**Who needs it and why**
- Makers of plasma etching and deposition tools need a water-cooled RF power generator that mounts in a rack and feeds a chamber's matching network.

**What it must do**
- Deliver 5,000 W continuously at 13.56 MHz into 50 ohm, with harmonics at least 40 dB down.
- Survive any load mismatch.
- Run on three-phase 200 to 208 V, 50/60 Hz, without neutral, from a 50 A branch.

**What it must fit**
- 19 inch rack, 5U: face 482.6 x 221.5 mm, hole columns 465.1 mm apart, body at most 450 mm wide. Support rails carry the weight.
- At most 720 mm behind the rack face, unplugged, and 60 mm ahead of it.
- At most 45 kg. Two people slide it in and out by its front.
- Plugging in pushes it forward with up to 300 N.
- Rear connections: 7-16 RF jack, size 16 B mains inlet with lever, two 3/8 NPT female water ports, M6 earth stud, 25-way analog and 9-way serial D-sub sockets.

**Water**
- At least 7.5 L/min, 5 to 35 °C, up to 4.1 bar. Warm it by at most 12 K.
- Water must not touch aluminium.
- Hose fittings are tightened to 14 N·m.

**Safety**
- Power to the RF stages drops when a cover, the tool's interlock or the RF cable's guard is open. The guard comes with the cable, and its fixings will follow our drawing.
- Vents at most 5 mm wide.
- At most 0.1 ohm from the earth stud to any panel.

**Volume, cost and maker**
- 600 a year, at a factory cost of at most 9,000 dollars.
- The maker builds RF equipment and has its own sheet-metal and machine shop, but no brazing furnace.
- Tooling for this product: at most 40,000 dollars.

## Design

**Five kilowatts out, nearly six into the water**

At 5,000 W into 50 ohm the output carries √(5,000 × 50) = 500 V and 10 A rms. I plan for 55% efficiency from DC to RF, so the stages need 5,000 / 0.55 = 9.1 kW. Three supplies of 3.3 kW give 9.9 kW.

If the supplies run at that limit and are 92% efficient, 10.8 kW goes in and 5.8 kW becomes heat. At 7.5 L/min the water takes 523 W/K, so it warms by 11 K at full output. Class A stages at 40% would lose 7.5 kW and warm it by 14 K, which breaks the 12 K limit. The stages are therefore push-pull class AB.

**One cold plate with two working faces**

The amplifier field is 300 mm deep and the supplies are 270 mm long. Laid one behind the other, with 175 mm for the connectors and filter and 97 mm for the fans, they need 842 mm. The rack allows 720 mm.

So the cold plate stands at mid-height, 111 mm above the floor, with ten amplifier modules on top and the supplies hanging below. It spans the full 420 mm between the sides and is screwed to both, so it also stiffens the chassis.

**Keeping water off aluminium**

Channels drilled in aluminium are ruled out by the brief. A solid copper plate of 420 x 300 x 20 mm weighs 22.6 kg against 6.8 kg in aluminium, and the difference would break the mass limit. A plate with brazed-in channels needs a furnace.

I mill grooves in 6061 plate and bond in one bent copper tube, 12 mm outside and 10 mm inside. The grooves are 12.1 mm wide, which leaves 0.05 mm of thermal epoxy on each side. Water runs at 1.6 m/s through six passes. There is no joint in the cold plate: the tube is torch-brazed only into two brass blocks at the rear panel.

The ports are turned from 316 hexagon bar and seal on O-rings. Four M5 screws on a 24 mm square hold each block. At 14 N·m each screw takes 14,000 / (4 × 17) = 206 N, and the panel carries the torque, not the tube. Thread locker keeps the port in its block when a fitting is undone.

**Eight stages on one rod**

Eight power modules give 625 W each, and two more drive them. Each transistor sits on its own milled copper spreader, 120 x 56 x 10 mm, which four screws clamp to the plate. A module can be tested on the bench, and changed alone once its feed bar is off and its RF links are unsoldered.

Adding eight outputs in pairs would take seven hybrids with balance resistors. Instead, each module drives three turns on a ferrite ring, and all eight rings share one 8 mm copper rod. Each module's 190 V puts 63 V on the rod, and eight make about 505 V. The flux stays low: 63 / (4.44 × 13.56 MHz × 264 mm²) = 4 mT. Sawn GRP saddles carry the rings, so their weight is off the solder.

**206 A at 48 V**

Three bought supplies, one across each pair of phases, load the mains evenly without a neutral. At 600 a year I can't justify developing and approving our own.

The positive bar is 24 x 3 mm copper. It carries 189 A in expected use, or 2.6 A/mm², and 206 A at most, or 2.9 A/mm². The cold plate is the return, which saves a second set of bars over the modules. Brass posts lift two feed bars 28 mm above the boards.

**A clean path to the socket**

A five-pole low-pass filter sits behind the rear panel in a folded aluminium box. Its two air coils, 4.5 turns at 22 mm radius, come to about 0.69 µH each and stand at right angles so that they couple little. Ferrite coils would be smaller but would heat and distort at 10 A.

The line to the socket is a 7 mm conductor in a 16 mm bore: 60 ln(16/7) = 49.6 ohm. Two wire loops beside it measure forward and reflected power, from which the control board limits the drive in a mismatch.

**Dropping the power**

A contactor feeds the supplies. Its coil current passes through the tool's interlock, the guard switch, two cover switches and two thermal switches in series. If any opens, a spring drops the contactor.

The guard's tongue presses its switch through a slot in the rear panel. If the slot were 10 mm wide, a fingertip could press the switch with the guard off and put a dangerous RF voltage on the open jack. So the slot is 4 mm wide and the tongue 3 mm. ISO 13857 gives a fingertip 2 mm of reach through such a slot. The plunger lies 5.5 mm behind the rear face when pressed, and about 3 mm when released.

**A chassis without dies**

At this volume and tooling budget, panels are laser cut and folded. Captive nuts are pressed in, so the thin sheet needs no tapping. The sheet is 2 mm 5052, with 3 mm for the front panel, ears, mains shelf and guard hook. Steel covers and sides would add about 8 kg.

The sides' long edges step in by one thickness, so the cover lips lie flush. Plugs pushed on near one side load that ear most. Even all 300 N, at 17.5 mm from its leg, makes only 20 MPa over a bend 177.5 mm high and 3 mm thick.

Connectors, transistors, fans, breaker, contactor and line filter are bought. The tooling money goes on the pressed ferrite cores and the saddle profile.

**Order of assembly**

The tube and its blocks go into the plate first. Modules, combiner, supplies, filter shelf and bus bars follow. The rear panel is built up aside with its boards and coupler, then joined, and the water ports go in. The sides come next with the mains parts, then the front panel and ears. The filter box goes in from below, and the covers close it.

**Check against the brief**

Three changes named below are still to be drawn: the driver stage's feed, bare screw seats on the covers and a tie for the third supply's wires. The generator can't be released without them.

- **RF output:** power, harmonics and survival of any mismatch are to be tested.
- **Mains:** to be tested. At 200 V and unity power factor the supplies draw 10,800 / (√3 × 200) = 31 A. At a power factor of 0.82 that becomes 38 A, inside the 50 A branch but close under the 40 A breaker, whose derating in the warm chassis has still to be worked out. The supplies are rated for 208 V, so full power at 200 V is to be tested too.
- **Rack fit:** met. The face is 482.6 x 221.5 mm with hole columns 465.1 mm apart, and the body is 436 mm wide over the ear screws, of 450 mm allowed. The rear carries every connection named.
- **Depth:** met. The lever reaches about 639 of 720 mm behind the rack face and the handles 48 of 60 mm ahead.
- **Mass:** estimated at 40 kg, to be weighed.
- **Pull and push:** the handles and ears meet it by calculation, with 82 MPa at 230 N on each handle and 20 MPa in the ears, against yields of about 205 and 160 MPa. The front panel and the screws between them are to be tested.
- **Water:** the rise is 11 K at full output by calculation, to be confirmed. In a mismatch more power stays inside, so I must work out a drive limit that keeps the heat under 12 × 523 W = 6.3 kW, and also how to keep dew off the plate with 5 °C water. The metals it touches are copper, brass, silver braze and 316, never aluminium. At 4.1 bar the tube wall sees 2 MPa; the joints are to be leak tested. The 14 N·m is to be tested.
- **Power drop:** not yet met. The chain covers every case named and its action is to be tested, but the 24 V boards stay live with the small driver stage. That stage must take its 24 V from the far end of the chain. The plugs and board tracks for this have still to be worked out, with a diode so that the stage's capacitors can't hold the contactor in. The contactor's drop-out must then be tested with this load. The inlet, line filter, breaker, fuses, auxiliary supply and the contactor's incoming terminals stay live too. With a cover off, a hand could touch 208 V on open terminals there, so all these parts are bought with finger-proof ones, to IP20.
- **Vents:** met, at 4 mm against 5 mm.
- **Earth resistance:** to be tested. The painted front panel has its own earth wire. The painted covers have none, so the seats of their screws must be masked bare.
- **Cost and tooling:** not costed, which must be done before release. Folded sheet, bought supplies and the bonded tube serve it.

The weak spots come from my own trade-offs and stay open:

- The left bank's four power transistors lie between two water runs, not over one. In the worst mismatch with 35 °C water I estimate 74 °C in the plate there and 66 °C at the hotter thermal switch, which opens at 75 °C. An epoxy line of 0.1 mm could add 5.5 K. Junctions may reach 180 °C. All this needs testing, once the switch's tolerance and the transistor's junction limit are set against it.
- The positive bar's 2.9 A/mm² is above the 2.5 I would allow in still air, so it relies on the fans. If it runs too hot with one stopped, it must become 4 mm thick.
- The wires to the third supply span 172 mm without a tie, so one must be added.

design.py (build123d, millimetres) builds the pieces and their assembly, and ends with product, the parts list, where each made piece names the folder of its shop programs. Its other words: bodies: what moves as one, the first standing still; joins: how the copies of a body hold; joints: a tree, each at 0 in the pose drawn; holds_by: the pair that keeps a setting, or hand, or load; order: each copy with the way it comes from, and how far; show: about six seconds of the product at work; yearly: how many are made in a year; spec: the ratings, loads, sizes and flows of such a product; harnesses: wires and cables with their ends, holds and runs, cut to length. Part 1 of 3:

FILE: design.py
"""Water-cooled RF plasma generator, 5 kW at 13.56 MHz, in a 5U rack chassis. The rear face lies at y = 0."""
from functools import cache
from build123d import *

UP, DOWN, LEFT, RIGHT, REAR, FRONT = (0, 0, 1), (0, 0, -1), (-1, 0, 0), (1, 0, 0), (0, -1, 0), (0, 1, 0)
STANDING = (Align.CENTER, Align.CENTER, Align.MIN)
CLEAR = {3: 3.4, 4: 4.5, 5: 5.5, 6: 6.6}
PRESS_HOLE = {"Clinch nut M3": 4.2, "Clinch nut M4": 5.4, "Clinch nut M5": 6.4, "Standoff": 4.2, "Switch stud": 3, "Stud": 4,
              "Earth stud": 6}
PCB, STANDOFF = 1.6, 10

# Chassis
WIDTH, DEPTH, HEIGHT, T = 424, 575, 220, 2
SIDE, WALL = WIDTH / 2, WIDTH / 2 - T
FRONT_T = 3
FRONT_Y = DEPTH - FRONT_T
COVER_LIP, LIP_SCREW = 16, 10.5
JOGGLE_FROM, JOGGLE_TO = 17, 25
END_FLANGE, SIDE_FLANGE = 30, 25
COVER_SCREW_X, SIDE_SCREW_Z = (-111, 10, 111), (35, 116, 187)
RACK_W, RACK_H, RACK_HOLES = 482.6, 221.5, (465.1, 146.1)  # IEC 60297 rack, 5U
EAR_T, EAR_Y, EAR_LEG, EAR_NOTCH = 3, 580, 50, 22
HANDLE_X, HANDLE_SPAN, HANDLE_OUT, HANDLE_D, HANDLE_R = 194, 140, 45, 10, 20

# Rear face, as (x, z)
VENT_D, VENT_PITCH, VENT_STEP, VENT_COLUMNS = 4, 5.6, 4.85, 11
VENT_FIELDS = [(x, z, 3) for x in (-69, -10, 77, 136) for z in (156.5, 184.5)]  # lower left hole, rows
VENT_FIELDS += [(-48.5, 74.5, 5), (17.5, 74.5, 3), (77, 74.5, 3), (136, 74.5, 3), (17.5, 37, 3), (136, 37, 3), (136, 14.5, 3)]
INLET_X, INLET_Z, INLET_HOLES, LEVER_PIVOT = -149, 64.5, (32, 103), 14  # heavy-duty connector, size 16 B
RF_X, RF_Z, RF_FLANGE, RF_HOLES = -25, 38, 32, 24.7  # IEC 61169-4, 7-16 flange jack
WATER_IN, WATER_OUT, PORT_HOLES = (113, 29), (169.5, 117.5), 24
EARTH, HOOK, GUARD_X = (85, 54), (-58, 29), 41
WINDOW, WINDOW_SIZE = (-149.3, 150), (100, 37)
ANALOG, SERIAL, ANALOG_POSTS, SERIAL_POSTS = (-127.3, 161), (-179, 139.4), 47.04, 24.99  # IEC 60807-3 D-sub
MATCH_X, REMOTE_X, BIAS_X, SYNC_X, SOCKET_AXIS = -186.5, -152.5, -164, -132.5, 5.8
HEADER_X, HEADER_Z = (-58, -34, -10), 136.7

# Water circuit
PORT_HEX, PORT_LENGTH = 22, 24
NPT_D, NPT_MINOR, NPT_PITCH, NPT_TAPER = 16.9, 14.95, 1.411, 1 / 16  # ASME B1.20.1, 3/8-18 NPT; pitch diameter 15.93 at the mouth
NPT_DEPTH, NPT_PILOT = 13, (13.5, 17)
PORT_COLLAR, PORT_CHAMFER, PORT_CORNERS = (21.8, 6.5), 1.2, 25.6  # the collar lets the hexagon turn over the screw heads
PORT_THREAD, PORT_PITCH, PORT_STUB, PORT_RELIEF, BORE = 16, 1.5, 20, (13.6, 3), 10
BLOCK, BLOCK_LENGTH, BLOCK_THREAD, SEAL_SEAT, SOCKET_DEPTH = 35, 42, 23, (20, 1.15), 10
PLATE_Y, PLATE_LENGTH, PLATE_Z, PLATE_T = 325, 300, 111, 20
PLATE_REAR, PLATE_FRONT, PLATE_TOP = PLATE_Y - PLATE_LENGTH / 2, PLATE_Y + PLATE_LENGTH / 2, PLATE_Z + PLATE_T
TUBE_D, TUBE_SEAT, TUBE_Z, RUN_PITCH = 12, 12.1, WATER_OUT[1], WATER_OUT[0] - WATER_IN[0]
TUBE_R, TUBE_END = RUN_PITCH / 2, T + BLOCK_LENGTH - SOCKET_DEPTH
RIGHT_RUNS = [WATER_OUT[0] - i * RUN_PITCH for i in range(4)]
LEFT_RUNS = [-95 - i * RUN_PITCH for i in range(2)]  # one on each side of the left bank's transistors
RUNS = RIGHT_RUNS + LEFT_RUNS
TURN_REAR, TURN_FRONT, RETURN_Y = PLATE_REAR - 3, PLATE_FRONT + 3, PLATE_FRONT + 47

# RF deck
MODULE_L, MODULE_W, SPREADER_T, MODULE_PITCH, MODULE_HOLES, GAP = 120, 56, 10, 60, (60, 44), 2
BOARD_HOLES, SCREW_NOTCH = (108, 44), 10
FET_X, FET_HOLES, FET_SLOT = -12, 35.6, (11, 0.5)  # SOT539 flange
MODULE_X, DECK_Z = RUNS[1] + FET_X, PLATE_TOP + SPREADER_T
DECK_TOP = DECK_Z + PCB
POST_Y, POST_HEX, POST_H, POST_PIN, POST_RELIEF = 21, 10, 28, (4, 2.5), (12, 3)
CORE_X, CORE_SIZE, CORE_HOLES, CORE_BORE = 28, (24, 28, 15), 13, 8
SPLITTER_W, COMBINER_W, COMBINER_L = 38, 2 * (MODULE_X - GAP) - MODULE_L, 340
SPLITTER_X = MODULE_X + MODULE_L / 2 + GAP + SPLITTER_W / 2
SPLITTER_HOLES = [(13, y) for y in (-135, -50, 50, 135)]
COMBINER_HOLES = [(x, y) for x in (-31, 31) for y in (-142, -25, 25, 142)]
ROWS = [i * MODULE_PITCH for i in range(-2, 3)]  # the middle row holds the two intermediate stages
TOROID, PRIMARY_BUILD, ROD_D, ROD_L = (46, 22, 22), 2.5, 8, 312
TOROID_Y, ROD_Z = [y + s * MODULE_PITCH / 4 for y in ROWS if y for s in (-1, 1)], PRIMARY_BUILD + TOROID[0] / 2
SADDLE_X, SADDLE_H, SADDLE_L, SADDLE_R = (7, 21), 11, 1.5 * MODULE_PITCH + TOROID[2], TOROID[0] / 2 + 0.05
STRAP_W, STRAP_T, STRAP_X, STRAP_Y, LINK_T = 12, 1, -28, 148, 0.5

# Filter and coupler
BOX_LEFT, BOX_RIGHT, BOX_FRONT, BOX_FLOOR, BOX_LIP = -68, 86, 166, 10, 17
FILTER_Z = PLATE_Z - STANDOFF - PCB
COIL_WIRE, COIL_R, COIL_PITCH, COIL_TURNS, COIL_LEG = 4, 22, 8, 4.5, 34
COILS, COIL_L = [(20, 126, 0), (40, 68, 90)], COIL_PITCH * COIL_TURNS
COUPLER_W, COUPLER_L, COUPLER_BELOW, COUPLER_ABOVE, COUPLER_POCKET = 55, 54, 21, 19, (30, 28, 13, 5.5)
COUPLER_HOLES, COUPLER_FIXING = 42, (42, -15)
LINE_D, LINE_L, LINE_BORE, BEAD_D, BEAD_L = 7, 60, 16, 18, 6  # 50 ohm air line
BEAD_FIT, LINE_HEX, LINE_HEAD = (BEAD_D + 0.08, LINE_D + 0.1), 8, 5.5
CAN_X, CAN_SIZE, CAN_WALL = 1, (28, 46, 6), 0.3
LOOP_WIRE, LOOP_X, LOOP_SPAN, LOOP_DROP, LOOP_R, LOOP_TOP = 1.5, 3, 20, 11, 3, PCB + 1
GROMMETS = [(-54, 92), (66, 21)]
SCREEN_W, SCREEN_Y, SCREEN_TOP, SCREEN_FOOT = 100, 134, 205, (10, 44, 22)

# Boards: (left, rear, right, front), screws and underside
CONTROL, CONTROL_Z = (-202, 5, -94, 142), 132
INTERFACE, INTERFACE_Z = (-202, 5, -94, 58), 153.6
INTERLOCK, INTERLOCK_Z = (-70, 4, 16, 72), 129
DRIVER, DRIVER_Z = (84, 18, 184, 88), 157
FILTER = (-42, 36, 80, 158)
STATUS = (-28, -22, 28, 22)
STACK_HOLES = [(x, y) for x in (-197, -99) for y in (30, 53)]
CONTROL_HOLES = [(x, 126) for x in (-197, -99)]
REMOTE_PEGS, BIAS_PIN, SYNC_PIN = [(REMOTE_X + x, 9) for x in (-5.08, 5.08)], (BIAS_X, 10), (SYNC_X, 10)
INTERLOCK_HOLES = [(x, y) for x in (-65, 11) for y in (24, 67)]
DRIVER_HOLES = [(x, y) for x in (89, 179) for y in (23, 83)]
FILTER_HOLES = [(-36, 42), (74, 42), (-36, 118), (74, 152)]
CARRIER_OUT, CARRIER_IN, DRIVE_OUT, DRIVE_IN, SMA_HEIGHT = (-112, 134), (93, 68), (172, 68), (17, -20), 9.5
STATUS_HOLES, LAMPS = [(-23, 0), (23, 0)], [(x, 12) for x in (-12, 0, 12)]

# Mains and DC
SUPPLY_X, SUPPLY_Y, SUPPLY_HOLES = (-52, 52, 156), 340, (64, 258)
PLUS_Y, PLUS_Z, MINUS_Z, RISER_X, FEED_Z, BAR_T, BAR_W = PLATE_FRONT + 8, 59, 91, 192, 195, 3, 24
MAINS_Z, LINE_FILTER_Y, AUX_Y, AUX_Z = 60, 160, 450, 67
MAINS_SHELF_Y, MAINS_SHELF_Z, MAINS_SHELF_T, MAINS_SHELF_EDGE = (252, 396), 104, 3, -106
CONTACTOR, FUSES = (-138, 308), (-120, 416)
LINE_FILTER_HOLES, CONTACTOR_HOLES, FUSE_HOLES, AUX_HOLES = (124, 52), (92, 34), 74, 55
BREAKER_X, BREAKER_Z, BREAKER_HOLES = -160, 62, (38, 52)
FAN_X, FAN_HOLES, FAN_DEPTH = (-52, 100), 105, 38


def facing(way, points):
    return [Plane(p, z_dir=way).location for p in points]


def on_rear(points, y=0):
    return [Plane.XZ.location * Pos(x, z, -y) for x, z in points]


def grid(at, dx, dy, z=0):
    """The corners of a rectangle about a place, or a pair if one side is 0."""
    return [at * Pos(x, y, z) for x in sorted({-dx / 2, dx / 2}) for y in sorted({-dy / 2, dy / 2})]


def lifted(places, height):
    return [at * Pos(0, 0, height) for at in places]


def behind(screws, grip):
    return [at * Pos(0, 0, -grip) * Rot(180, 0, 0) for at in screws]


def above(points, z):
    return [Pos(x, y, z) for x, y in points]


# Places of units
COVERS = [Location(), Pos(0, 0, HEIGHT) * Rot(0, 180, 0)]
EARS = [Location(), Pos(0, 0, RACK_H) * Rot(0, 180, 0)]
AT_INLET, AT_HOOK, AT_EARTH = on_rear([(INLET_X, INLET_Z), HOOK, EARTH])
AT_RF, *PORTS = on_rear([(RF_X, RF_Z), WATER_IN, WATER_OUT], T)
AT_ANALOG, AT_SERIAL, AT_MATCH, AT_REMOTE, *JACKS = on_rear(
    [ANALOG, SERIAL, (MATCH_X, ANALOG[1]), (REMOTE_X, SERIAL[1]), (BIAS_X, ANALOG[1]), (SYNC_X, SERIAL[1])], 2 * T)
HEADERS = on_rear([(x, INTERLOCK_Z + PCB) for x in HEADER_X], -0.5)  # a 5.08 plug of any height seats before it meets the panel
MODULES = [Pos(s * MODULE_X, PLATE_Y + y, DECK_Z) * Rot(0, 0, 180 * ((s > 0) == (y != 0))) for s in (-1, 1) for y in ROWS]
AT_COMBINER = Pos(0, PLATE_Y, DECK_Z)
SMA_JACKS = lifted(above([CARRIER_OUT], CONTROL_Z) + above([CARRIER_IN, DRIVE_OUT], DRIVER_Z) + [AT_COMBINER * Pos(DRIVE_IN)], PCB)
SPLITTERS = [AT_COMBINER * Rot(0, 0, a) * Pos(SPLITTER_X, 0) for a in (180, 0)]
TOROIDS = [AT_COMBINER * Pos(0, y, PCB + ROD_Z) * Rot(90, 0, 0) for y in TOROID_Y]
SADDLES = [AT_COMBINER * Pos(0, 1.5 * s * MODULE_PITCH, PCB) * Rot(0, 0, a) * Rot(90, 0, 0) for s in (-1, 1) for a in (0, 180)]
ROD_BRACKETS = [AT_COMBINER * Rot(0, 0, a) * Pos(0, ROD_L / 2 - 3, PCB) for a in (0, 180)]
AT_COUPLER_BOARD = Pos(RF_X, T + COUPLER_L / 2, RF_Z + COUPLER_ABOVE)
SUPPLIES = [Pos(x, SUPPLY_Y, PLATE_Z) * Rot(0, 180, 0) for x in SUPPLY_X]
AT_LINE_FILTER, AT_MAINS_SHELF, AT_AUX, AT_PE = [Plane.YZ.location * Pos(y, z, -WALL) for y, z in (
    (LINE_FILTER_Y, MAINS_Z), (sum(MAINS_SHELF_Y) / 2, MAINS_SHELF_Z - 20), (AUX_Y, AUX_Z), (84, 98))]
AT_CONTACTOR, AT_FUSES = [Plane((*at, MAINS_SHELF_Z), FRONT, DOWN).location for at in (CONTACTOR, FUSES)]  # screws toward the bottom cover
AT_BREAKER, *FANS = on_rear([(BREAKER_X, BREAKER_Z)] + [(x, HEIGHT / 2) for x in FAN_X], FRONT_Y)
BONDS = [Plane.YZ.location * Pos(490, 122, -WALL), *on_rear([(-140, 118)], FRONT_Y)]  # the front panel's earth wire
AT_STATUS = Pos(BREAKER_X, DEPTH - STANDOFF - PCB, 165) * Rot(90, 180, 0)
THERMALS = on_rear([(89, PLATE_Z + PLATE_T / 2)], PLATE_REAR) + behind([Pos(sum(LEFT_RUNS) / 2, 236, PLATE_Z)], 0)  # one at each bank
SHELF_Z, SHELF_FRONT = DRIVER_Z - STANDOFF, 112
SWITCH_HOLES, PLUNGER = [(-11.1, 5.15), (11.1, -5.15)], 13.5  # DIN 41635 form A; the plunger halfway through its overtravel
COVER_PLUNGER = 36  # 2.5 past its switching point, and 2.5 short of its stop
SWITCHES = [Pos(GUARD_X, 19, 2 * T) * Rot(0, 0, 180),  # pressed by the guard that comes with the RF cable
            *on_rear([(120, HEIGHT - T - COVER_PLUNGER)], SHELF_FRONT - T),  # pressed by the top cover
            Plane((-WALL, 330, T + COVER_PLUNGER), REAR, RIGHT).location]  # pressed by the bottom cover
TIES = {  # what each tie mount sticks to, and its place, with the cable along x
    **{f"high {i}": ("Left side-1", Plane.YZ.location * Pos(60 + 140 * i, 182, -WALL)) for i in (1, 2, 3)},
    "low 1": ("Left side-1", Plane.YZ.location * Pos(240, 97, -WALL)),
    "low 2": ("Mains shelf-1", Plane((-194, 350, MAINS_SHELF_Z), FRONT, DOWN).location),
    "line 1": ("Mains shelf-1", Plane((-174, 322, MAINS_SHELF_Z), FRONT, DOWN).location),
    "line 2": ("Auxiliary supply-1", AT_AUX * Pos(-10, 22, 30)),
    "load": ("Auxiliary supply-1", AT_AUX * Pos(-10, -25, 30)),
    "right": ("Right side-1", Plane((WALL, 170, 186), FRONT, LEFT).location),
    "front": ("Front panel-1", *on_rear([(FAN_X[0], 188)], FRONT_Y)),
    "plate": ("Cold plate-1", *on_rear([(-180, PLATE_Z + PLATE_T / 2)], PLATE_REAR)),
    "share": ("Line filter-1", AT_LINE_FILTER * Pos(-3, 20, 65) * Rot(0, 0, 135)),
    "mains": ("Line filter-1", AT_LINE_FILTER * Pos(38, -22, 65)),
    **{f"shelf {i}": ("Filter shelf-1", Pos(x, y, PLATE_Z) * Rot(0, 0, a))
       for i, (x, y, a) in enumerate([(-74, 110, 90), (-5, 100, 0), (-5, 124, 0), (45, 90, 45)], 1)}}

# Places of fasteners, each on the face that it bears on
COVER_REAR = [c * Pos(x, 11.5, HEIGHT) for c in COVERS for x in COVER_SCREW_X]
COVER_FRONT = [c * Pos(x, DEPTH - 16, HEIGHT) for c in COVERS for x in COVER_SCREW_X]
SIDE_REAR, SIDE_PLATE, SIDE_COVER, SIDE_FRONT, SIDE_EAR = [
    {s: facing((s, 0, 0), [(s * x, y, z) for y in ys for z in zs]) for s in (-1, 1)} for x, ys, zs in (
        (SIDE, [13], SIDE_SCREW_Z),
        (SIDE, [PLATE_Y + y for y in (-120, -40, 40, 120)], [PLATE_Z + PLATE_T / 2]),
        (SIDE, range(50, 520, 155), [LIP_SCREW, HEIGHT - LIP_SCREW]),
        (SIDE + EAR_T, [DEPTH - 16], [RACK_H / 2 + z for z in (-55, 0, 55)]),
        (SIDE + EAR_T, [DEPTH - 36], [RACK_H / 2 + z for z in (-75, 75)]))]
SIDE_SHELF = facing(RIGHT, [(SIDE, y, SHELF_Z - 10) for y in (50, 90)])
REAR_INTERFACE, REAR_FILTER = on_rear([(-190, 175.5), (-108, 175.5)]), on_rear([(33.5, 99), (110, 99)])
REAR_ROW = on_rear([(x, 137) for x in (-79, 26, 79, 142, 196)])
HANDLE_ENDS = behind(grid(Location(), 0, HANDLE_SPAN), 0)
BLOCK_HOLES = grid(Location(), PORT_HOLES, PORT_HOLES)
COUPLER_FEET = grid(Pos(0, COUPLER_FIXING[1]), COUPLER_FIXING[0], 0)
SHELF_PLATE = facing(DOWN, [(x, PLATE_REAR + 10, PLATE_Z - T) for x in (-79, -16, 16, 89)])
BOX_SCREWS = facing(DOWN, [(x, y, PLATE_Z - 2 * T) for x in (BOX_LEFT - 10, BOX_RIGHT + 10) for y in (50, 125)])
MINUS_PLATE = facing(FRONT, [(x, PLATE_FRONT + BAR_T, PLATE_Z + PLATE_T / 2) for x in (38, 142)])
MINUS_SCREWS = facing(FRONT, [(x, PLATE_FRONT + BAR_T, MINUS_Z) for x in SUPPLY_X])
PLUS_SCREWS = facing(FRONT, [(x, PLUS_Y + BAR_T, PLUS_Z) for x in SUPPLY_X])
FEED_SCREWS = facing(FRONT, [(s * MODULE_X, PLUS_Y + BAR_T, FEED_Z) for s in (-1, 1)])
POST_TOPS = [at * Pos(0, POST_Y, PCB + POST_H + BAR_T) for at in MODULES]
LINE_END = behind([AT_RF], LINE_L + STRAP_T)
SPACERS = [at * Pos(p) for at in SPLITTERS for p in SPLITTER_HOLES] + [AT_COMBINER * Pos(p) for p in COMBINER_HOLES]
SPREADER_SEATS = [s for at in MODULES for s in grid(at, *MODULE_HOLES)]
PLACES = {
    "Cover screw": COVER_REAR + COVER_FRONT + SIDE_COVER[-1] + SIDE_COVER[1],
    "Side screw": SIDE_REAR[-1] + SIDE_REAR[1] + SIDE_SHELF,
    "Plate screw": SIDE_PLATE[-1] + SIDE_PLATE[1],
    "Ear screw": SIDE_FRONT[-1] + SIDE_FRONT[1] + SIDE_EAR[-1] + SIDE_EAR[1],
    "Handle screw": grid(on_rear([(0, HEIGHT / 2)], FRONT_Y)[0], 2 * HANDLE_X, HANDLE_SPAN),
    "Bracket screw": REAR_INTERFACE + REAR_ROW + lifted([AT_RF * at for at in COUPLER_FEET], T),
    "Rear screw": REAR_FILTER + lifted([port * at for port in PORTS for at in BLOCK_HOLES], T),
    "Inlet screw": grid(AT_INLET, *INLET_HOLES, 5),
    "RF socket screw": grid(AT_RF, RF_HOLES, RF_HOLES, 4),
    "Jack post": grid(AT_ANALOG, ANALOG_POSTS, 0, T) + grid(AT_SERIAL, SERIAL_POSTS, 0, T),
    "Transistor screw": [s for at in MODULES for s in grid(at * Pos(FET_X, 0), 0, FET_HOLES, 1.1)],
    "Board screw": [s for at in MODULES for s in grid(at, *BOARD_HOLES, PCB)],
    "Spreader washer": SPREADER_SEATS,
    "Spreader screw": lifted(SPREADER_SEATS, 1),
    "Deck screw": lifted(SPACERS, PCB),
    "RF link": [s for at in MODULES for s in grid(at, MODULE_L + GAP, 0, PCB)],
    "Post washer": POST_TOPS,
    "Post screw": lifted(POST_TOPS, 1),
    "Bus washer": MINUS_SCREWS + PLUS_SCREWS + FEED_SCREWS,
    "Bus screw": lifted(MINUS_SCREWS + PLUS_SCREWS + FEED_SCREWS, 1.5),
    "Return washer": MINUS_PLATE,
    "Return bolt": lifted(MINUS_PLATE, 1.5),
    "Bus nut": behind(FEED_SCREWS, 2 * BAR_T),
    "Supply screw": [s for at in SUPPLIES for s in grid(at, *SUPPLY_HOLES, 4)] + SHELF_PLATE,
    "Box screw": BOX_SCREWS,
    "Screen screw": above([(x, SCREEN_Y - 13) for x in (17, 37)], PLATE_Z + T),
    "Line washer": LINE_END,
    "Line screw": lifted(LINE_END, 1),
    "Stack screw": above(STACK_HOLES, INTERFACE_Z + PCB),
    "Control screw": above(CONTROL_HOLES, CONTROL_Z + PCB),
    "Interlock screw": above(INTERLOCK_HOLES, INTERLOCK_Z + PCB),
    "Driver screw": above(DRIVER_HOLES, DRIVER_Z + PCB),
    "Filter screw": behind(above(FILTER_HOLES, FILTER_Z), 0),
    "Coupler screw": grid(AT_COUPLER_BOARD, COUPLER_HOLES, COUPLER_HOLES, PCB),
    "Status screw": behind([AT_STATUS * Pos(p) for p in STATUS_HOLES], 0),
    "Switch nut": [at * hole for at in SWITCHES for hole in above(SWITCH_HOLES, 10)],
    "Thermal switch screw": [s for at in THERMALS for s in grid(at, 24, 0, 1)],
    "Auxiliary screw": behind(grid(AT_AUX, AUX_HOLES, 0), T),
    "Breaker screw": behind(grid(AT_BREAKER, *BREAKER_HOLES), FRONT_T),
    "Fan screw": [s for at in FANS for s in behind(grid(at, FAN_HOLES, FAN_HOLES), FRONT_T)],
    "Fan nut": [s for at in FANS for s in grid(at, FAN_HOLES, FAN_HOLES, FAN_DEPTH)],
    "Mains nut": grid(AT_LINE_FILTER, *LINE_FILTER_HOLES, 3) + [AT_MAINS_SHELF * Pos(y, 0, MAINS_SHELF_T) for y in (-63, 63)],
    "Shelf nut": grid(AT_CONTACTOR, *CONTACTOR_HOLES, 3) + grid(AT_FUSES, FUSE_HOLES, 0, 3),
    "Tie mount": [at for _, at in TIES.values()],
    "Earth washer": [AT_EARTH, AT_EARTH * Pos(0, 0, 1.6)],
    "Lock washer": [AT_PE, *BONDS],
    "Earth nut": [AT_EARTH * Pos(0, 0, 3.2), *lifted([AT_PE, *BONDS], 2.6)],
}


def standoffs(screw):
    return lifted(PLACES[screw], -PCB - STANDOFF)


# Self-clinching fasteners: sheet, kind, place
PRESSED = [(sheet, kind, at) for sheet, kind, places in (
    ("Rear panel", "Clinch nut M3", behind(COVER_REAR, 2 * T)),
    ("Rear panel", "Clinch nut M4", behind(SIDE_REAR[-1] + SIDE_REAR[1], 2 * T) + behind(PLACES["Inlet screw"], 5 + T)),
    ("Rear panel", "Clinch nut M4", behind(on_rear([(12.5, 13), (GUARD_X, 28.5)]), T)),  # for a guard over the RF plug
    ("Rear panel", "Switch stud", lifted(PLACES["Switch nut"][:2], -10 - T)),
    ("Rear panel", "Earth stud", lifted([AT_EARTH], -T)),
    ("Front panel", "Clinch nut M3", behind(COVER_FRONT, T + FRONT_T)),
    ("Front panel", "Clinch nut M4", behind(SIDE_FRONT[-1] + SIDE_FRONT[1], EAR_T + T + FRONT_T)),
    ("Left side", "Clinch nut M3", behind(SIDE_COVER[-1], 2 * T)),
    ("Left side", "Clinch nut M4", behind(SIDE_EAR[-1], EAR_T + T)),
    ("Left side", "Stud", lifted(PLACES["Mains nut"], -3 - T)),
    ("Left side", "Switch stud", lifted(PLACES["Switch nut"][4:], -10 - T)),
    ("Mains shelf", "Stud", lifted(PLACES["Shelf nut"], -3 - MAINS_SHELF_T)),
    ("Left side", "Earth stud", lifted([AT_PE, BONDS[0]], -T)),
    ("Front panel", "Earth stud", lifted(BONDS[1:], -FRONT_T)),
    ("Right side", "Clinch nut M3", behind(SIDE_COVER[1], 2 * T)),
    ("Right side", "Clinch nut M4", behind(SIDE_EAR[1], EAR_T + T)),
    ("Interface plate", "Clinch nut M5", behind(REAR_INTERFACE, 2 * T)),
    ("Interface plate", "Standoff", above(STACK_HOLES + CONTROL_HOLES, CONTROL_Z - STANDOFF)),
    ("Interlock tray", "Clinch nut M5", behind(REAR_ROW[:2], 2 * T)),
    ("Interlock tray", "Standoff", standoffs("Interlock screw")),
    ("Driver shelf", "Clinch nut M5", behind(REAR_ROW[2:], 2 * T)),
    ("Driver shelf", "Clinch nut M4", behind(SIDE_SHELF, 2 * T)),
    ("Driver shelf", "Switch stud", lifted(PLACES["Switch nut"][2:4], -10 - T)),
    ("Driver shelf", "Standoff", standoffs("Driver screw")),
    ("Filter shelf", "Clinch nut M5", behind(REAR_FILTER, 2 * T)),
    ("Filter shelf", "Clinch nut M4", behind(BOX_SCREWS + PLACES["Screen screw"], 2 * T)),
    ("Filter shelf", "Standoff", standoffs("Filter screw")),
    ("Front panel", "Standoff", standoffs("Status screw"))) for at in places]
PLACES |= {name: [at for _, kind, at in PRESSED if kind == name] for name in PRESS_HOLE}


# Features that many pieces share; each works on the part that is being built

def fold(plane, points, start, end, t=T):
    """Sheet bent along a middle line, inside radius one thickness, from start to end along the plane's normal."""
    with BuildSketch(plane.offset(start)) as section:
        with BuildLine():
            FilletPolyline(*points, radius=1.5 * t)
        trace(line_width=t)
    extrude(section.sketch, end - start, dir=plane.z_dir)


def block(xs, ys, zs, mode=Mode.ADD):
    with Locations((sum(xs) / 2, sum(ys) / 2, sum(zs) / 2)):
        Box(*[abs(b - a) for a, b in (xs, ys, zs)], mode=mode)


def pad(width, length, radius, start, end, at=(0, 0), mode=Mode.ADD):
    with BuildSketch(Plane.XY.offset(start)) as outline, Locations(at):
        RectangleRounded(width, length, radius)
    extrude(outline.sketch, end - start, mode=mode)


def turned(*profile, mode=Mode.ADD):
    """A closed profile of (diameter, z), revolved about z."""
    with BuildSketch(Plane.XZ) as section:
        Polygon(*[(d / 2, z) for d, z in profile], align=None)
    revolve(section.sketch, Axis.Z, mode=mode)


def holes(places, d, depth=9):
    with Locations(*places):
        Cylinder(d / 2, depth, align=(Align.CENTER, Align.CENTER, Align.MAX), mode=Mode.SUBTRACT)


TAP_DRILL, TAP_RUNOUT = {3: 2.5, 4: 3.3, 5: 4.2, 6: 5, PORT_THREAD: 14.5}, 3


def tapped(places, d, depth):
    """Blind threads, with the tap drill's run-out and point below them."""
    core, end = TAP_DRILL[d], depth + TAP_RUNOUT
    with BuildPart() as tool:
        turned((0, 0), (d, 0), (d, -depth), (core, -depth), (core, -end), (0, -end - 0.3 * core))
    with Locations(*places):
        add(tool.part, mode=Mode.SUBTRACT)


def press_holes(sheet, t=T):
    for kind, d in PRESS_HOLE.items():
        if places := [at for s, k, at in PRESSED if (s, k) == (sheet, kind)]:
            holes(lifted(places, t), d, 2 * t)


def d_shape(width, height):
    with BuildSketch() as outline:
        Trapezoid(width, height, 80, rotation=180)
        fillet(outline.vertices(), height / 3.5)
    return outline.sketch


# Chassis

def end_panel(t):
    """A pan with flanges for the covers and, between relief slots, for the sides."""
    low, high, edge, start = T + t / 2, HEIGHT - T - t / 2, WALL - t / 2, JOGGLE_TO + 0.5
    with BuildPart() as pan:
        fold(Plane.YZ, [(END_FLANGE, low), (t / 2, low), (t / 2, high), (END_FLANGE, high)], t + 0.5 - WALL, WALL - t - 0.5, t)
        for s in (-1, 1):
            block((s * (WALL - 3 * t), s * WALL), (0, t), (start - t, HEIGHT - start + t), Mode.SUBTRACT)
        fold(Plane.XY, [(-edge, SIDE_FLANGE), (-edge, t / 2), (edge, t / 2), (edge, SIDE_FLANGE)], start, HEIGHT - start, t)
    return pan.part


def make_rear_panel():
    with BuildPart() as panel:
        add(end_panel(T))
        holes(PLACES["Bracket screw"] + PLACES["Rear screw"], CLEAR[5])
        press_holes("Rear panel")
        block((GUARD_X - 2, GUARD_X + 2), (0, 8), (0, 15), Mode.SUBTRACT)  # keeps fingertips off the guard switch
        with BuildSketch(Plane.XZ):
            with Locations(WINDOW):
                RectangleRounded(*WINDOW_SIZE, 2.5)
            with Locations((INLET_X, INLET_Z)):
                RectangleRounded(36, 84, 2)
            with Locations((RF_X, RF_Z)):
                RectangleRounded(RF_FLANGE + 1.5, RF_FLANGE + 1.5, 1)
            with Locations(*[(x, HEADER_Z) for x in HEADER_X]):
                Rectangle(13.6, 14)
            with Locations(HOOK):
                Rectangle(3.3, 10.4)
            with Locations(WATER_IN, WATER_OUT):
                Circle(11.5)
        extrude(amount=-T, mode=Mode.SUBTRACT)
        holes(on_rear([(x + i * VENT_STEP, z + (j + i % 2 / 2) * VENT_PITCH)
                       for x, z, rows in VENT_FIELDS for i in range(VENT_COLUMNS) for j in range(rows)]), VENT_D)
    return panel.part


def make_guard_hook():
    with BuildPart() as hook:
        with BuildSketch(Plane.YZ) as outline:
            Polygon((-5, -4), (5, -4), (5, 0), (7, 0), (7, 3), (10, 3), (10, 10), (-7, 10), (-7, 0), (-5, 0), align=None)
            fillet(outline.vertices().group_by(Axis.Y)[-1], 2)
        extrude(amount=1.5, both=True)
    return hook.part


def make_front_panel():
    with BuildPart() as panel:
        add(Pos(0, DEPTH) * Rot(0, 0, 180) * end_panel(FRONT_T))
        press_holes("Front panel", FRONT_T)
        for screw, d in (("Breaker screw", 3), ("Fan screw", 4), ("Handle screw", 5)):
            holes(PLACES[screw], CLEAR[d])
        holes([AT_STATUS * Pos(x, y, PCB + STANDOFF) for x, y in LAMPS], 6)
        with BuildSketch(*FANS), GridLocations(49, 7.5, 2, 13):
            SlotOverall(45, VENT_D)
        with BuildSketch(AT_BREAKER):
            RectangleRounded(52, 36, 2)
        extrude(amount=-FRONT_T, mode=Mode.SUBTRACT)
    return panel.part


def side_panel(s, name):
    lower = [(s * (WALL - T / 2), 2 * T), (s * (WALL - T / 2), JOGGLE_FROM), (s * (WALL + T / 2), JOGGLE_TO)]
    with BuildPart() as side:
        fold(Plane.XZ, lower + [(x, HEIGHT - z) for x, z in reversed(lower)], -DEPTH, 0)
        holes(PLACES["Side screw"] + SIDE_FRONT[s], CLEAR[4])
        holes(SIDE_PLATE[s], CLEAR[5])
        holes(PLACES["Auxiliary screw"], CLEAR[3])
        press_holes(name)
    return side.part


def make_left_side():
    return side_panel(-1, "Left side")


def make_right_side():
    return side_panel(1, "Right side")


COVER_HOLES, COVER_HOLE_D, COUNTERSINK = [at for at in PLACES["Cover screw"] if at.position.Z > HEIGHT / 2], 4, 6.72


def make_cover():
    x, z = SIDE - T / 2, HEIGHT - T / 2
    with BuildPart() as cover:
        fold(Plane.XZ, [(-x, HEIGHT - COVER_LIP), (-x, z), (x, z), (x, HEIGHT - COVER_LIP)], -DEPTH, 0)
        with Locations(*COVER_HOLES):
            CounterSinkHole(COVER_HOLE_D / 2, COUNTERSINK / 2, 2 * T, 90)
    return cover.part


def make_rack_ear():
    x, y = SIDE + EAR_T / 2, EAR_Y - EAR_T / 2
    with BuildPart() as ear:
        block((SIDE, RACK_W / 2), (EAR_Y - EAR_T, EAR_Y), (0, RACK_H))
        block((SIDE, SIDE + 3 * EAR_T), (DEPTH, EAR_Y), (EAR_NOTCH - EAR_T, RACK_H - EAR_NOTCH + EAR_T), Mode.SUBTRACT)
        fold(Plane.XY, [(x, EAR_Y - EAR_LEG), (x, y), (RACK_W / 2, y)], EAR_NOTCH, RACK_H - EAR_NOTCH, EAR_T)
        fillet(ear.edges().filter_by(Axis.Y).group_by(Axis.X)[-1], 3)
        holes(SIDE_FRONT[1] + SIDE_EAR[1], CLEAR[4])
        with BuildSketch(Plane.XZ.offset(-EAR_Y)), Locations((RACK_HOLES[0] / 2, RACK_H / 2)), GridLocations(0, RACK_HOLES[1], 1, 2):
            SlotOverall(10, 7)
        extrude(amount=EAR_T, mode=Mode.SUBTRACT)
    return ear.part


def make_handle():
    y = HANDLE_SPAN / 2
    with BuildPart() as handle:
        with BuildLine(Plane.YZ):
            FilletPolyline((-y, 0), (-y, HANDLE_OUT), (y, HANDLE_OUT), (y, 0), radius=HANDLE_R)
        with BuildSketch(), Locations((0, -y)):
            Circle(HANDLE_D / 2)
        sweep()
        tapped(HANDLE_ENDS, 5, 12)
    return handle.part


def make_interface_plate():
    y, z = 1.5 * T, CONTROL_Z - STANDOFF + T / 2
    with BuildPart() as plate:
        fold(Plane.YZ, [(y, 185), (y, z), (134, z)], CONTROL[0] - 1, CONTROL[2] + 1)
        press_holes("Interface plate")
        holes(PLACES["Jack post"], CLEAR[3])
        holes(lifted(JACKS, T), 8)
        for at, outline in ((AT_ANALOG, d_shape(ANALOG_POSTS - 5.5, 11)), (AT_SERIAL, d_shape(SERIAL_POSTS - 5.5, 11))):
            with BuildSketch(at):
                add(outline)
        with BuildSketch(AT_MATCH):
            Rectangle(24.4, 12.6)
        with BuildSketch(AT_REMOTE * Pos(0, 1)):
            Rectangle(15, 14.6)
        extrude(amount=T, mode=Mode.SUBTRACT)
    return plate.part


def make_interlock_tray():
    y, z = 1.5 * T, INTERLOCK_Z - STANDOFF + T / 2
    left, right = [at.position.X for at in REAR_ROW[:2]]
    with BuildPart() as tray:
        fold(Plane.YZ, [(y, 146), (y, z), (INTERLOCK[3] + 3, z)], left - 8, right + 8)
        block((left + 8, right - 8), (0, 10), (z - T, 146), Mode.SUBTRACT)
        press_holes("Interlock tray")
    return tray.part


def make_driver_shelf():
    z, x, (tab, _, switch) = SHELF_Z + T / 2, WALL - T / 2, SWITCHES[1].position
    with BuildPart() as shelf:
        fold(Plane.YZ, [(1.5 * T, z - 19), (1.5 * T, z), (SHELF_FRONT - 8, z)], 70, WALL - 6)
        fold(Plane.XZ, [(x - 10, z), (x, z), (x, z - 19)], -100, -40)
        fold(Plane.YZ, [(100, z), (SHELF_FRONT - T / 2, z), (SHELF_FRONT - T / 2, switch + 12)], tab - 18, tab + 18)
        block((WATER_OUT[0] - 19, WATER_OUT[0] + 19), (0, 10), (z - 19, z + T), Mode.SUBTRACT)
        press_holes("Driver shelf")
    return shelf.part


def make_filter_shelf():
    z = PLATE_Z - T / 2
    with BuildPart() as shelf:
        block((BOX_LEFT - BOX_LIP, BOX_RIGHT + BOX_LIP), (8, PLATE_REAR + 18), (PLATE_Z - T, PLATE_Z))
        fold(Plane.YZ, [(1.5 * T, z - 18.5), (1.5 * T, z), (36, z)], 24, 120)
        pad(26, 16, 3, z - T, z + T, (STRAP_X, STRAP_Y), Mode.SUBTRACT)
        holes(above(GROMMETS, PLATE_Z), 16)
        holes(SHELF_PLATE, CLEAR[4])
        press_holes("Filter shelf")
    return shelf.part


def make_filter_box():
    left, right, low, high, front = BOX_LEFT + T / 2, BOX_RIGHT - T / 2, BOX_FLOOR + T / 2, PLATE_Z - 1.5 * T, BOX_FRONT - T / 2
    with BuildPart() as box:
        fold(Plane.XZ, [(BOX_LEFT - BOX_LIP, high), (left, high), (left, low), (right, low), (right, high),
                        (BOX_RIGHT + BOX_LIP, high)], 5 - BOX_FRONT, -8)
        fold(Plane.YZ, [(front - 10, low), (front, low), (front, high)], left + 4, right - 4)
        block((BOX_LEFT, BOX_RIGHT), (0, END_FLANGE + 4), (0, 22), Mode.SUBTRACT)
        holes(BOX_SCREWS, CLEAR[4])
        with BuildSketch(Plane.XZ.offset(-BOX_FRONT)), Locations(((left + right) / 2, 60)), GridLocations(10, 0, 13, 1):
            SlotOverall(70, VENT_D, rotation=90)
        extrude(amount=T, mode=Mode.SUBTRACT)
    return box.part


def make_deck_screen():  # stands between the combiner's 500 V end and the control boards
    x, y, z, (left, right, foot) = SCREEN_W / 2, SCREEN_Y + T / 2, PLATE_Z + T / 2, SCREEN_FOOT
    with BuildPart() as screen:
        fold(Plane.XY, [(-x, PLATE_REAR - 2), (-x, y), (x, y), (x, PLATE_REAR - 2)], PLATE_Z + 16, SCREEN_TOP)
        fold(Plane.YZ, [(y, z + 20), (y, z), (SCREEN_Y - foot, z)], left, right)
        holes(PLACES["Screen screw"], CLEAR[4])
        with BuildSketch(Plane.XZ.offset(-SCREEN_Y)), Locations((0, DECK_TOP + ROD_Z)), GridLocations(10, 0, 8, 1):
            SlotOverall(56, VENT_D, rotation=90)
        extrude(amount=-T, mode=Mode.SUBTRACT)
    return screen.part


def make_mains_shelf():
    t, (rear, front), (fuse_x, fuse_y) = MAINS_SHELF_T, MAINS_SHELF_Y, FUSES
    x, z = t / 2 - WALL, MAINS_SHELF_Z + t / 2
    with BuildPart() as shelf:
        fold(Plane.XZ, [(x, z - 32), (x, z), (MAINS_SHELF_EDGE, z)], -front, -rear, t)
        block((2 * fuse_x - MAINS_SHELF_EDGE, MAINS_SHELF_EDGE), (front, fuse_y + 45), (MAINS_SHELF_Z, MAINS_SHELF_Z + t))
        holes(PLACES["Mains nut"], CLEAR[4])
        press_holes("Mains shelf", t)
    return shelf.part


# Water circuit

PLATE_TAPS = {  # places, thread, depth
    "top": (lifted(SPREADER_SEATS + SPACERS, -SPREADER_T), 4, 11),
    "under": ([s for at in SUPPLIES for s in grid(at, *SUPPLY_HOLES)] + lifted(SHELF_PLATE, -T), 4, 12),
    "sides": (lifted(PLACES["Plate screw"], -T), 5, 12),
    "front": (lifted(MINUS_PLATE, -BAR_T), 6, 15),
    "switches": (lifted(PLACES["Thermal switch screw"], -1), 3, 8)}


def make_cold_plate():
    with BuildPart() as plate:
        block((-WALL, WALL), (PLATE_REAR, PLATE_FRONT), (PLATE_Z, PLATE_TOP))
        with BuildSketch(Plane.XZ.offset(-PLATE_FRONT)), Locations(*[(x, PLATE_Z) for x in RUNS]):
            SlotCenterToCenter(2 * (TUBE_Z - PLATE_Z), TUBE_SEAT, rotation=90)
        extrude(amount=PLATE_LENGTH, mode=Mode.SUBTRACT)
        for places, d, depth in PLATE_TAPS.values():
            tapped(places, d, depth)
    return plate.part


def make_water_tube():
    (x, z), riser = WATER_IN, TURN_REAR - TUBE_R
    with BuildPart() as tube:
        with BuildLine() as path:
            FilletPolyline((x, TUBE_END, z), (x, riser, z), (x, riser, TUBE_Z), (x, TURN_FRONT, TUBE_Z), radius=TUBE_R)
            for i, y, bulge in ((1, TURN_FRONT, TUBE_R), (2, TURN_REAR, -TUBE_R), (4, TURN_REAR, -TUBE_R)):
                ThreePointArc((RUNS[i], y, TUBE_Z), (RUNS[i] - TUBE_R, y + bulge, TUBE_Z), (RUNS[i + 1], y, TUBE_Z))
            Line((RUNS[2], TURN_FRONT, TUBE_Z), (RUNS[2], TURN_REAR, TUBE_Z))
            for a, b, y, end in ((RUNS[3], RUNS[4], TURN_FRONT + TUBE_R, TURN_REAR), (RUNS[5], RUNS[0], RETURN_Y, TUBE_END)):
                FilletPolyline((a, TURN_REAR, TUBE_Z), (a, y, TUBE_Z), (b, y, TUBE_Z), (b, end, TUBE_Z), radius=TUBE_R)
        with BuildSketch(*on_rear([WATER_IN], TUBE_END)):
            Circle(TUBE_D / 2)
            Circle(BORE / 2, mode=Mode.SUBTRACT)
        sweep(path=path.wire())
    return tube.part


def make_port_block():
    with BuildPart() as body:
        block((-BLOCK / 2, BLOCK / 2), (-BLOCK / 2, BLOCK / 2), (-BLOCK_LENGTH, 0))
        tapped([Location()], PORT_THREAD, BLOCK_THREAD)
        tapped(BLOCK_HOLES, 5, 10)
        holes([Location()], *SEAL_SEAT)
        holes([Location()], BORE, BLOCK_LENGTH)
        holes(behind([Location()], BLOCK_LENGTH), TUBE_SEAT, SOCKET_DEPTH)
    return body.part


def make_water_port():
    (neck, relief), (collar, rise), (pilot, floor), bar = PORT_RELIEF, PORT_COLLAR, NPT_PILOT, PORT_CORNERS
    taper = [(d - z * NPT_TAPER, z) for d, z in ((NPT_D, 0), (NPT_D, NPT_DEPTH), (NPT_MINOR, NPT_DEPTH), (NPT_MINOR, floor))]
    with BuildPart() as port:
        turned((BORE, -PORT_STUB), (neck, -PORT_STUB), (PORT_THREAD, PORT_CHAMFER - PORT_STUB), (PORT_THREAD, -relief),
               (neck, -relief), (neck, 0), (collar, 0), (collar, rise), (bar, rise), (bar, PORT_LENGTH - PORT_CHAMFER),
               (collar, PORT_LENGTH), (BORE, PORT_LENGTH))
        with BuildSketch():
            RegularPolygon(PORT_HEX / 2, 6, major_radius=False)
        extrude(amount=PORT_LENGTH, both=True, mode=Mode.INTERSECT)
        turned(*[(d, PORT_LENGTH - z) for d, z in [(0, 0), *taper, (pilot, floor), (0, floor + 0.3 * pilot)]], mode=Mode.SUBTRACT)
    return port.part


# RF deck, filter and coupler

@cache
def make_heat_spreader():
    with BuildPart() as spreader:
        block((-MODULE_L / 2, MODULE_L / 2), (-MODULE_W / 2, MODULE_W / 2), (-SPREADER_T, 0))
        with Locations((FET_X, 0)):
            Box(FET_SLOT[0], MODULE_W, 2 * FET_SLOT[1], mode=Mode.SUBTRACT)
        holes(grid(Pos(FET_X, 0), 0, FET_HOLES) + grid(Location(), *BOARD_HOLES), 3, SPREADER_T)
        holes(grid(Location(), *MODULE_HOLES), CLEAR[4], SPREADER_T)
        holes([Pos(0, POST_Y)], *POST_RELIEF)
    return spreader.part


def bare_board(edges, screws, d=3.2, jacks=()):
    left, rear, right, front = edges
    with BuildPart() as board:
        pad(right - left, front - rear, 2, 0, PCB, ((left + right) / 2, (rear + front) / 2))
        holes(above(screws, PCB), d)
        for at in above(jacks, PCB):
            holes([at, *grid(at, 5.08, 5.08)], 1.7)
    return board.part


def centred(width, length):
    return -width / 2, -length / 2, width / 2, length / 2


def corners(dx, dy):
    return [(x * dx / 2, y * dy / 2) for x in (-1, 1) for y in (-1, 1)]


@cache
def make_amplifier_board():
    with BuildPart() as board:
        add(bare_board(centred(MODULE_L, MODULE_W), corners(*BOARD_HOLES)))
        with BuildSketch(), GridLocations(MODULE_HOLES[0], MODULE_W, 2, 2):  # the spreader's screws bear on its copper
            SlotCenterToCenter(MODULE_W - MODULE_HOLES[1], SCREW_NOTCH, rotation=90)
        extrude(amount=PCB, mode=Mode.SUBTRACT)
        pad(FET_SLOT[0], 43, 1, 0, PCB, (FET_X, 0), Mode.SUBTRACT)
        holes([Pos(0, POST_Y, PCB)], POST_PIN[0] + 0.2)
    return board.part


def make_splitter_board():
    return bare_board(centred(SPLITTER_W, PLATE_LENGTH - 12), SPLITTER_HOLES, 4.3)


def make_combiner_board():
    return bare_board(centred(COMBINER_W, COMBINER_L), COMBINER_HOLES, 4.3, [DRIVE_IN])


def make_control_board():
    return bare_board(CONTROL, STACK_HOLES + CONTROL_HOLES + REMOTE_PEGS, jacks=[CARRIER_OUT, SYNC_PIN])


def make_interface_board():
    return bare_board(INTERFACE, STACK_HOLES, jacks=[BIAS_PIN])


def make_interlock_board():
    return bare_board(INTERLOCK, INTERLOCK_HOLES)


def make_driver_board():
    return bare_board(DRIVER, DRIVER_HOLES, jacks=[CARRIER_IN, DRIVE_OUT])


def make_status_board():
    return bare_board(STATUS, STATUS_HOLES)


def make_coupler_board():
    with BuildPart() as board:
        add(bare_board(centred(COUPLER_W - 2, COUPLER_L - 2), corners(COUPLER_HOLES, COUPLER_HOLES)))
        holes(above(corners(2 * LOOP_X, LOOP_SPAN), PCB), LOOP_WIRE + 0.2)
    return board.part


@cache
def make_pickup_loop():
    y = LOOP_SPAN / 2
    with BuildPart() as loop:
        with BuildLine(Plane.YZ):
            FilletPolyline((-y, LOOP_TOP), (-y, -LOOP_DROP), (y, -LOOP_DROP), (y, LOOP_TOP), radius=LOOP_R)
        with BuildSketch(Plane.XY.offset(LOOP_TOP)), Locations((0, -y)):
            Circle(LOOP_WIRE / 2)
        sweep()
    return loop.part


COIL_PLACES = [Pos(x, y, FILTER_Z + PCB + 2 - COIL_LEG) * Rot(0, 0, a) * Plane.YZ.offset(-COIL_L / 2).location for x, y, a in COILS]
COIL_FEET = [tuple((at * foot).position)[:2] for at in COIL_PLACES for foot in (Pos(COIL_R, 0), Pos(-COIL_R, 0, COIL_L))]
STRAP_SLOTS, STRAP_SLOT = [(STRAP_X, STRAP_Y), (RF_X, T + LINE_L + STRAP_T / 2)], (STRAP_W + 1.4, STRAP_T + 0.2)


def make_filter_board():
    with BuildPart() as board:
        add(bare_board(FILTER, FILTER_HOLES))
        holes(above(COIL_FEET, PCB), COIL_WIRE + 0.2)
        with BuildSketch(), Locations(*STRAP_SLOTS):
            SlotOverall(*STRAP_SLOT)
        extrude(amount=PCB, mode=Mode.SUBTRACT)
    return board.part


@cache
def make_output_core():
    length, width, height = CORE_SIZE
    with BuildPart() as core:
        with BuildSketch(Plane.YZ), Locations((0, height / 2)):
            RectangleRounded(width, height, 5)
            with GridLocations(CORE_HOLES, 0, 2, 1):
                Circle(CORE_BORE / 2, mode=Mode.SUBTRACT)
        extrude(amount=length / 2, both=True)
    return core.part


WINDING_LEADS = corners(CORE_SIZE[0] + 11, 11) + [(-CORE_SIZE[0] / 2 - 5.5, 0)]  # drains, secondary, centre tap


@cache
def make_output_winding():
    build, z = 5.6, CORE_SIZE[2] / 2
    with BuildPart() as winding:
        with BuildSketch(Plane.XY.offset(z)):
            SlotCenterToCenter(CORE_SIZE[0], CORE_HOLES + build)
            SlotCenterToCenter(CORE_SIZE[0], CORE_HOLES - build, mode=Mode.SUBTRACT)
        extrude(amount=build / 2, both=True)
        with Locations(*WINDING_LEADS):
            Cylinder(1.2, z, align=STANDING)
    return winding.part


@cache
def make_supply_post():
    pin, length = POST_PIN
    with BuildPart() as post:
        turned((0, -length), (pin, -length), (pin, 0), (0, 0))
        hexagon(POST_HEX, 0, POST_H)
        tapped([Pos(0, 0, POST_H)], 4, 9)
    return post.part


@cache
def make_rf_link():
    with BuildPart() as link:
        pad(10, 6, 1, 0, LINK_T)
    return link.part


@cache
def make_combiner_core():
    outside, inside, length = TOROID
    with BuildPart() as core:
        Cylinder(outside / 2, length)
        Hole(inside / 2)
        chamfer(core.edges().filter_by(GeomType.CIRCLE), 1)
    return core.part


@cache
def make_combiner_winding():
    outside, inside, length = TOROID
    eye = (outside - inside) / 2 + 1.2
    with BuildPart() as winding:
        with BuildSketch(Plane.YZ), Locations(((eye - outside) / 2, 0)):
            RectangleRounded(eye + 2 * PRIMARY_BUILD, length + 2 * PRIMARY_BUILD, PRIMARY_BUILD + 1)
            RectangleRounded(eye, length, 1, mode=Mode.SUBTRACT)
        extrude(amount=5, both=True)
    return winding.part


@cache
def make_core_saddle():
    with BuildPart() as saddle:
        block(SADDLE_X, (0, SADDLE_H), (-SADDLE_L / 2, SADDLE_L / 2))
        with Locations((0, ROD_Z)):
            Cylinder(SADDLE_R, SADDLE_L, mode=Mode.SUBTRACT)
    return saddle.part


def make_combiner_rod():
    with BuildPart() as rod:
        Cylinder(ROD_D / 2, ROD_L)
    return rod.part


def make_rod_bracket():
    with BuildPart() as bracket:
        fold(Plane.YZ, [(0, ROD_Z + 9), (0, STRAP_T / 2), (13, STRAP_T / 2)], -9, 9, STRAP_T)
        holes(on_rear([(0, ROD_Z)], -STRAP_T), ROD_D + 0.2)
    return bracket.part


def make_input_strap():
    z = DECK_TOP + STRAP_T / 2
    with BuildPart() as strap:
        fold(Plane.YZ, [(0, FILTER_Z - 2), (0, z), (20, z)], -STRAP_W / 2, STRAP_W / 2, STRAP_T)
    return strap.part


def make_output_strap():
    with BuildPart() as strap:
        block((-STRAP_W / 2, STRAP_W / 2), (-STRAP_W / 2, FILTER_Z + PCB + 2 - RF_Z), (-STRAP_T, 0))
        holes([Location()], CLEAR[4])
    return strap.part

@cache
def make_filter_coil():
    with BuildPart() as coil:
        with BuildLine() as path:
            Line((COIL_R, COIL_LEG), (COIL_R, 0))
            Helix(COIL_PITCH, COIL_L, COIL_R, lefthand=True)
            Line((-COIL_R, 0, COIL_L), (-COIL_R, COIL_LEG, COIL_L))
        with BuildSketch(Plane.XZ.offset(-COIL_LEG)), Locations((COIL_R, 0)):
            Circle(COIL_WIRE / 2)
        sweep(path=path.wire(), is_frenet=True)
    return coil.part


def make_coupler_body():
    top, (width, length, depth, radius) = AT_RF.inverse() * AT_COUPLER_BOARD, COUPLER_POCKET
    with BuildPart() as body:
        block((-COUPLER_W / 2, COUPLER_W / 2), (-COUPLER_BELOW, COUPLER_ABOVE), (-COUPLER_L, 0))
        holes([Location()], LINE_BORE, COUPLER_L)
        holes(behind([Location()], COUPLER_L), BEAD_D, BEAD_L)
        with BuildSketch(top):
            RectangleRounded(width, length, radius)
        extrude(amount=-depth, mode=Mode.SUBTRACT)
        tapped(grid(Location(), RF_HOLES, RF_HOLES) + grid(top, COUPLER_HOLES, COUPLER_HOLES), 3, 8)
        tapped(COUPLER_FEET, 5, 10)
    return body.part


def make_coupler_line():
    with BuildPart() as line:
        turned((0, 0), (LINE_D, 0), (LINE_D, -LINE_L), (0, -LINE_L))
        hexagon(LINE_HEX, -LINE_L, LINE_HEAD - LINE_L)  # to tighten it, and to hold it against the line screw
        tapped([Location()] + behind([Location()], LINE_L), 4, 9)
    return line.part


def make_line_insulator():
    with BuildPart() as bead:
        Cylinder(BEAD_FIT[0] / 2, BEAD_L, align=STANDING)
        Hole(BEAD_FIT[1] / 2)
    return bead.part


# Bus bars

def bar_outline(runs, y):
    """Flat bar along straight runs of (x, z), standing in front of y."""
    for (x0, z0), (x1, z1) in runs:
        block((x0 - BAR_W / 2, x1 + BAR_W / 2), (y, y + BAR_T), (z0 - BAR_W / 2, z1 + BAR_W / 2))


def make_minus_bar():
    with BuildPart() as bar:
        bar_outline([((SUPPLY_X[0], MINUS_Z), (SUPPLY_X[-1], MINUS_Z))]
                    + [((at.position.X, MINUS_Z), (at.position.X, PLATE_TOP - BAR_W / 2)) for at in MINUS_PLATE], PLATE_FRONT)
        fillet(bar.edges().filter_by(Axis.Y), 3)
        holes(MINUS_SCREWS + MINUS_PLATE, CLEAR[6])
    return bar.part


def make_plus_bar():
    with BuildPart() as bar:
        bar_outline([((SUPPLY_X[0], PLUS_Z), (RISER_X, PLUS_Z)), ((RISER_X, PLUS_Z), (RISER_X, FEED_Z)),
                     ((-MODULE_X, FEED_Z), (RISER_X, FEED_Z))], PLUS_Y)
        fillet(bar.edges().filter_by(Axis.Y), 3)
        holes(PLUS_SCREWS + FEED_SCREWS, CLEAR[6])
    return bar.part


def feed_bar(x):
    y, z = PLUS_Y - BAR_T / 2, DECK_TOP + POST_H + BAR_T / 2
    posts = [at for at in POST_TOPS if at.position.X * x > 0]
    with BuildPart() as bar:
        fold(Plane.YZ, [(posts[0].position.Y - 8, z), (y, z), (y, FEED_Z + BAR_W / 2)], x - 8, x + 8, BAR_T)
        holes(posts, CLEAR[4])
        holes(FEED_SCREWS, CLEAR[6])
    return bar.part


def make_left_feed_bar():
    return feed_bar(-MODULE_X)


def make_right_feed_bar():
    return feed_bar(MODULE_X)


# Bought connectors; z points out of the panel

INLET_PINS, INSERT_BACK, INSERT_SCREWS = [(7, 14), (-7, 5), (7, -5), (-7, -14)], 16, grid(Location(), 27, 77.5, 18)


def make_inlet_housing():
    with BuildPart() as housing:
        pad(45, 116, 6, 0, 5)
        pad(43.5, 94, 6, 5, 23)
        with Locations((0, 0, LEVER_PIVOT)):
            Cylinder(3, 104, rotation=(90, 0, 0))
        pad(36, 85, 3, 18, 23, mode=Mode.SUBTRACT)
        pad(35, 70, 2, 0, 18, mode=Mode.SUBTRACT)
        holes(grid(Location(), *INLET_HOLES, 5), CLEAR[4])
        holes(INSERT_SCREWS, 3, 8)
    return housing.part
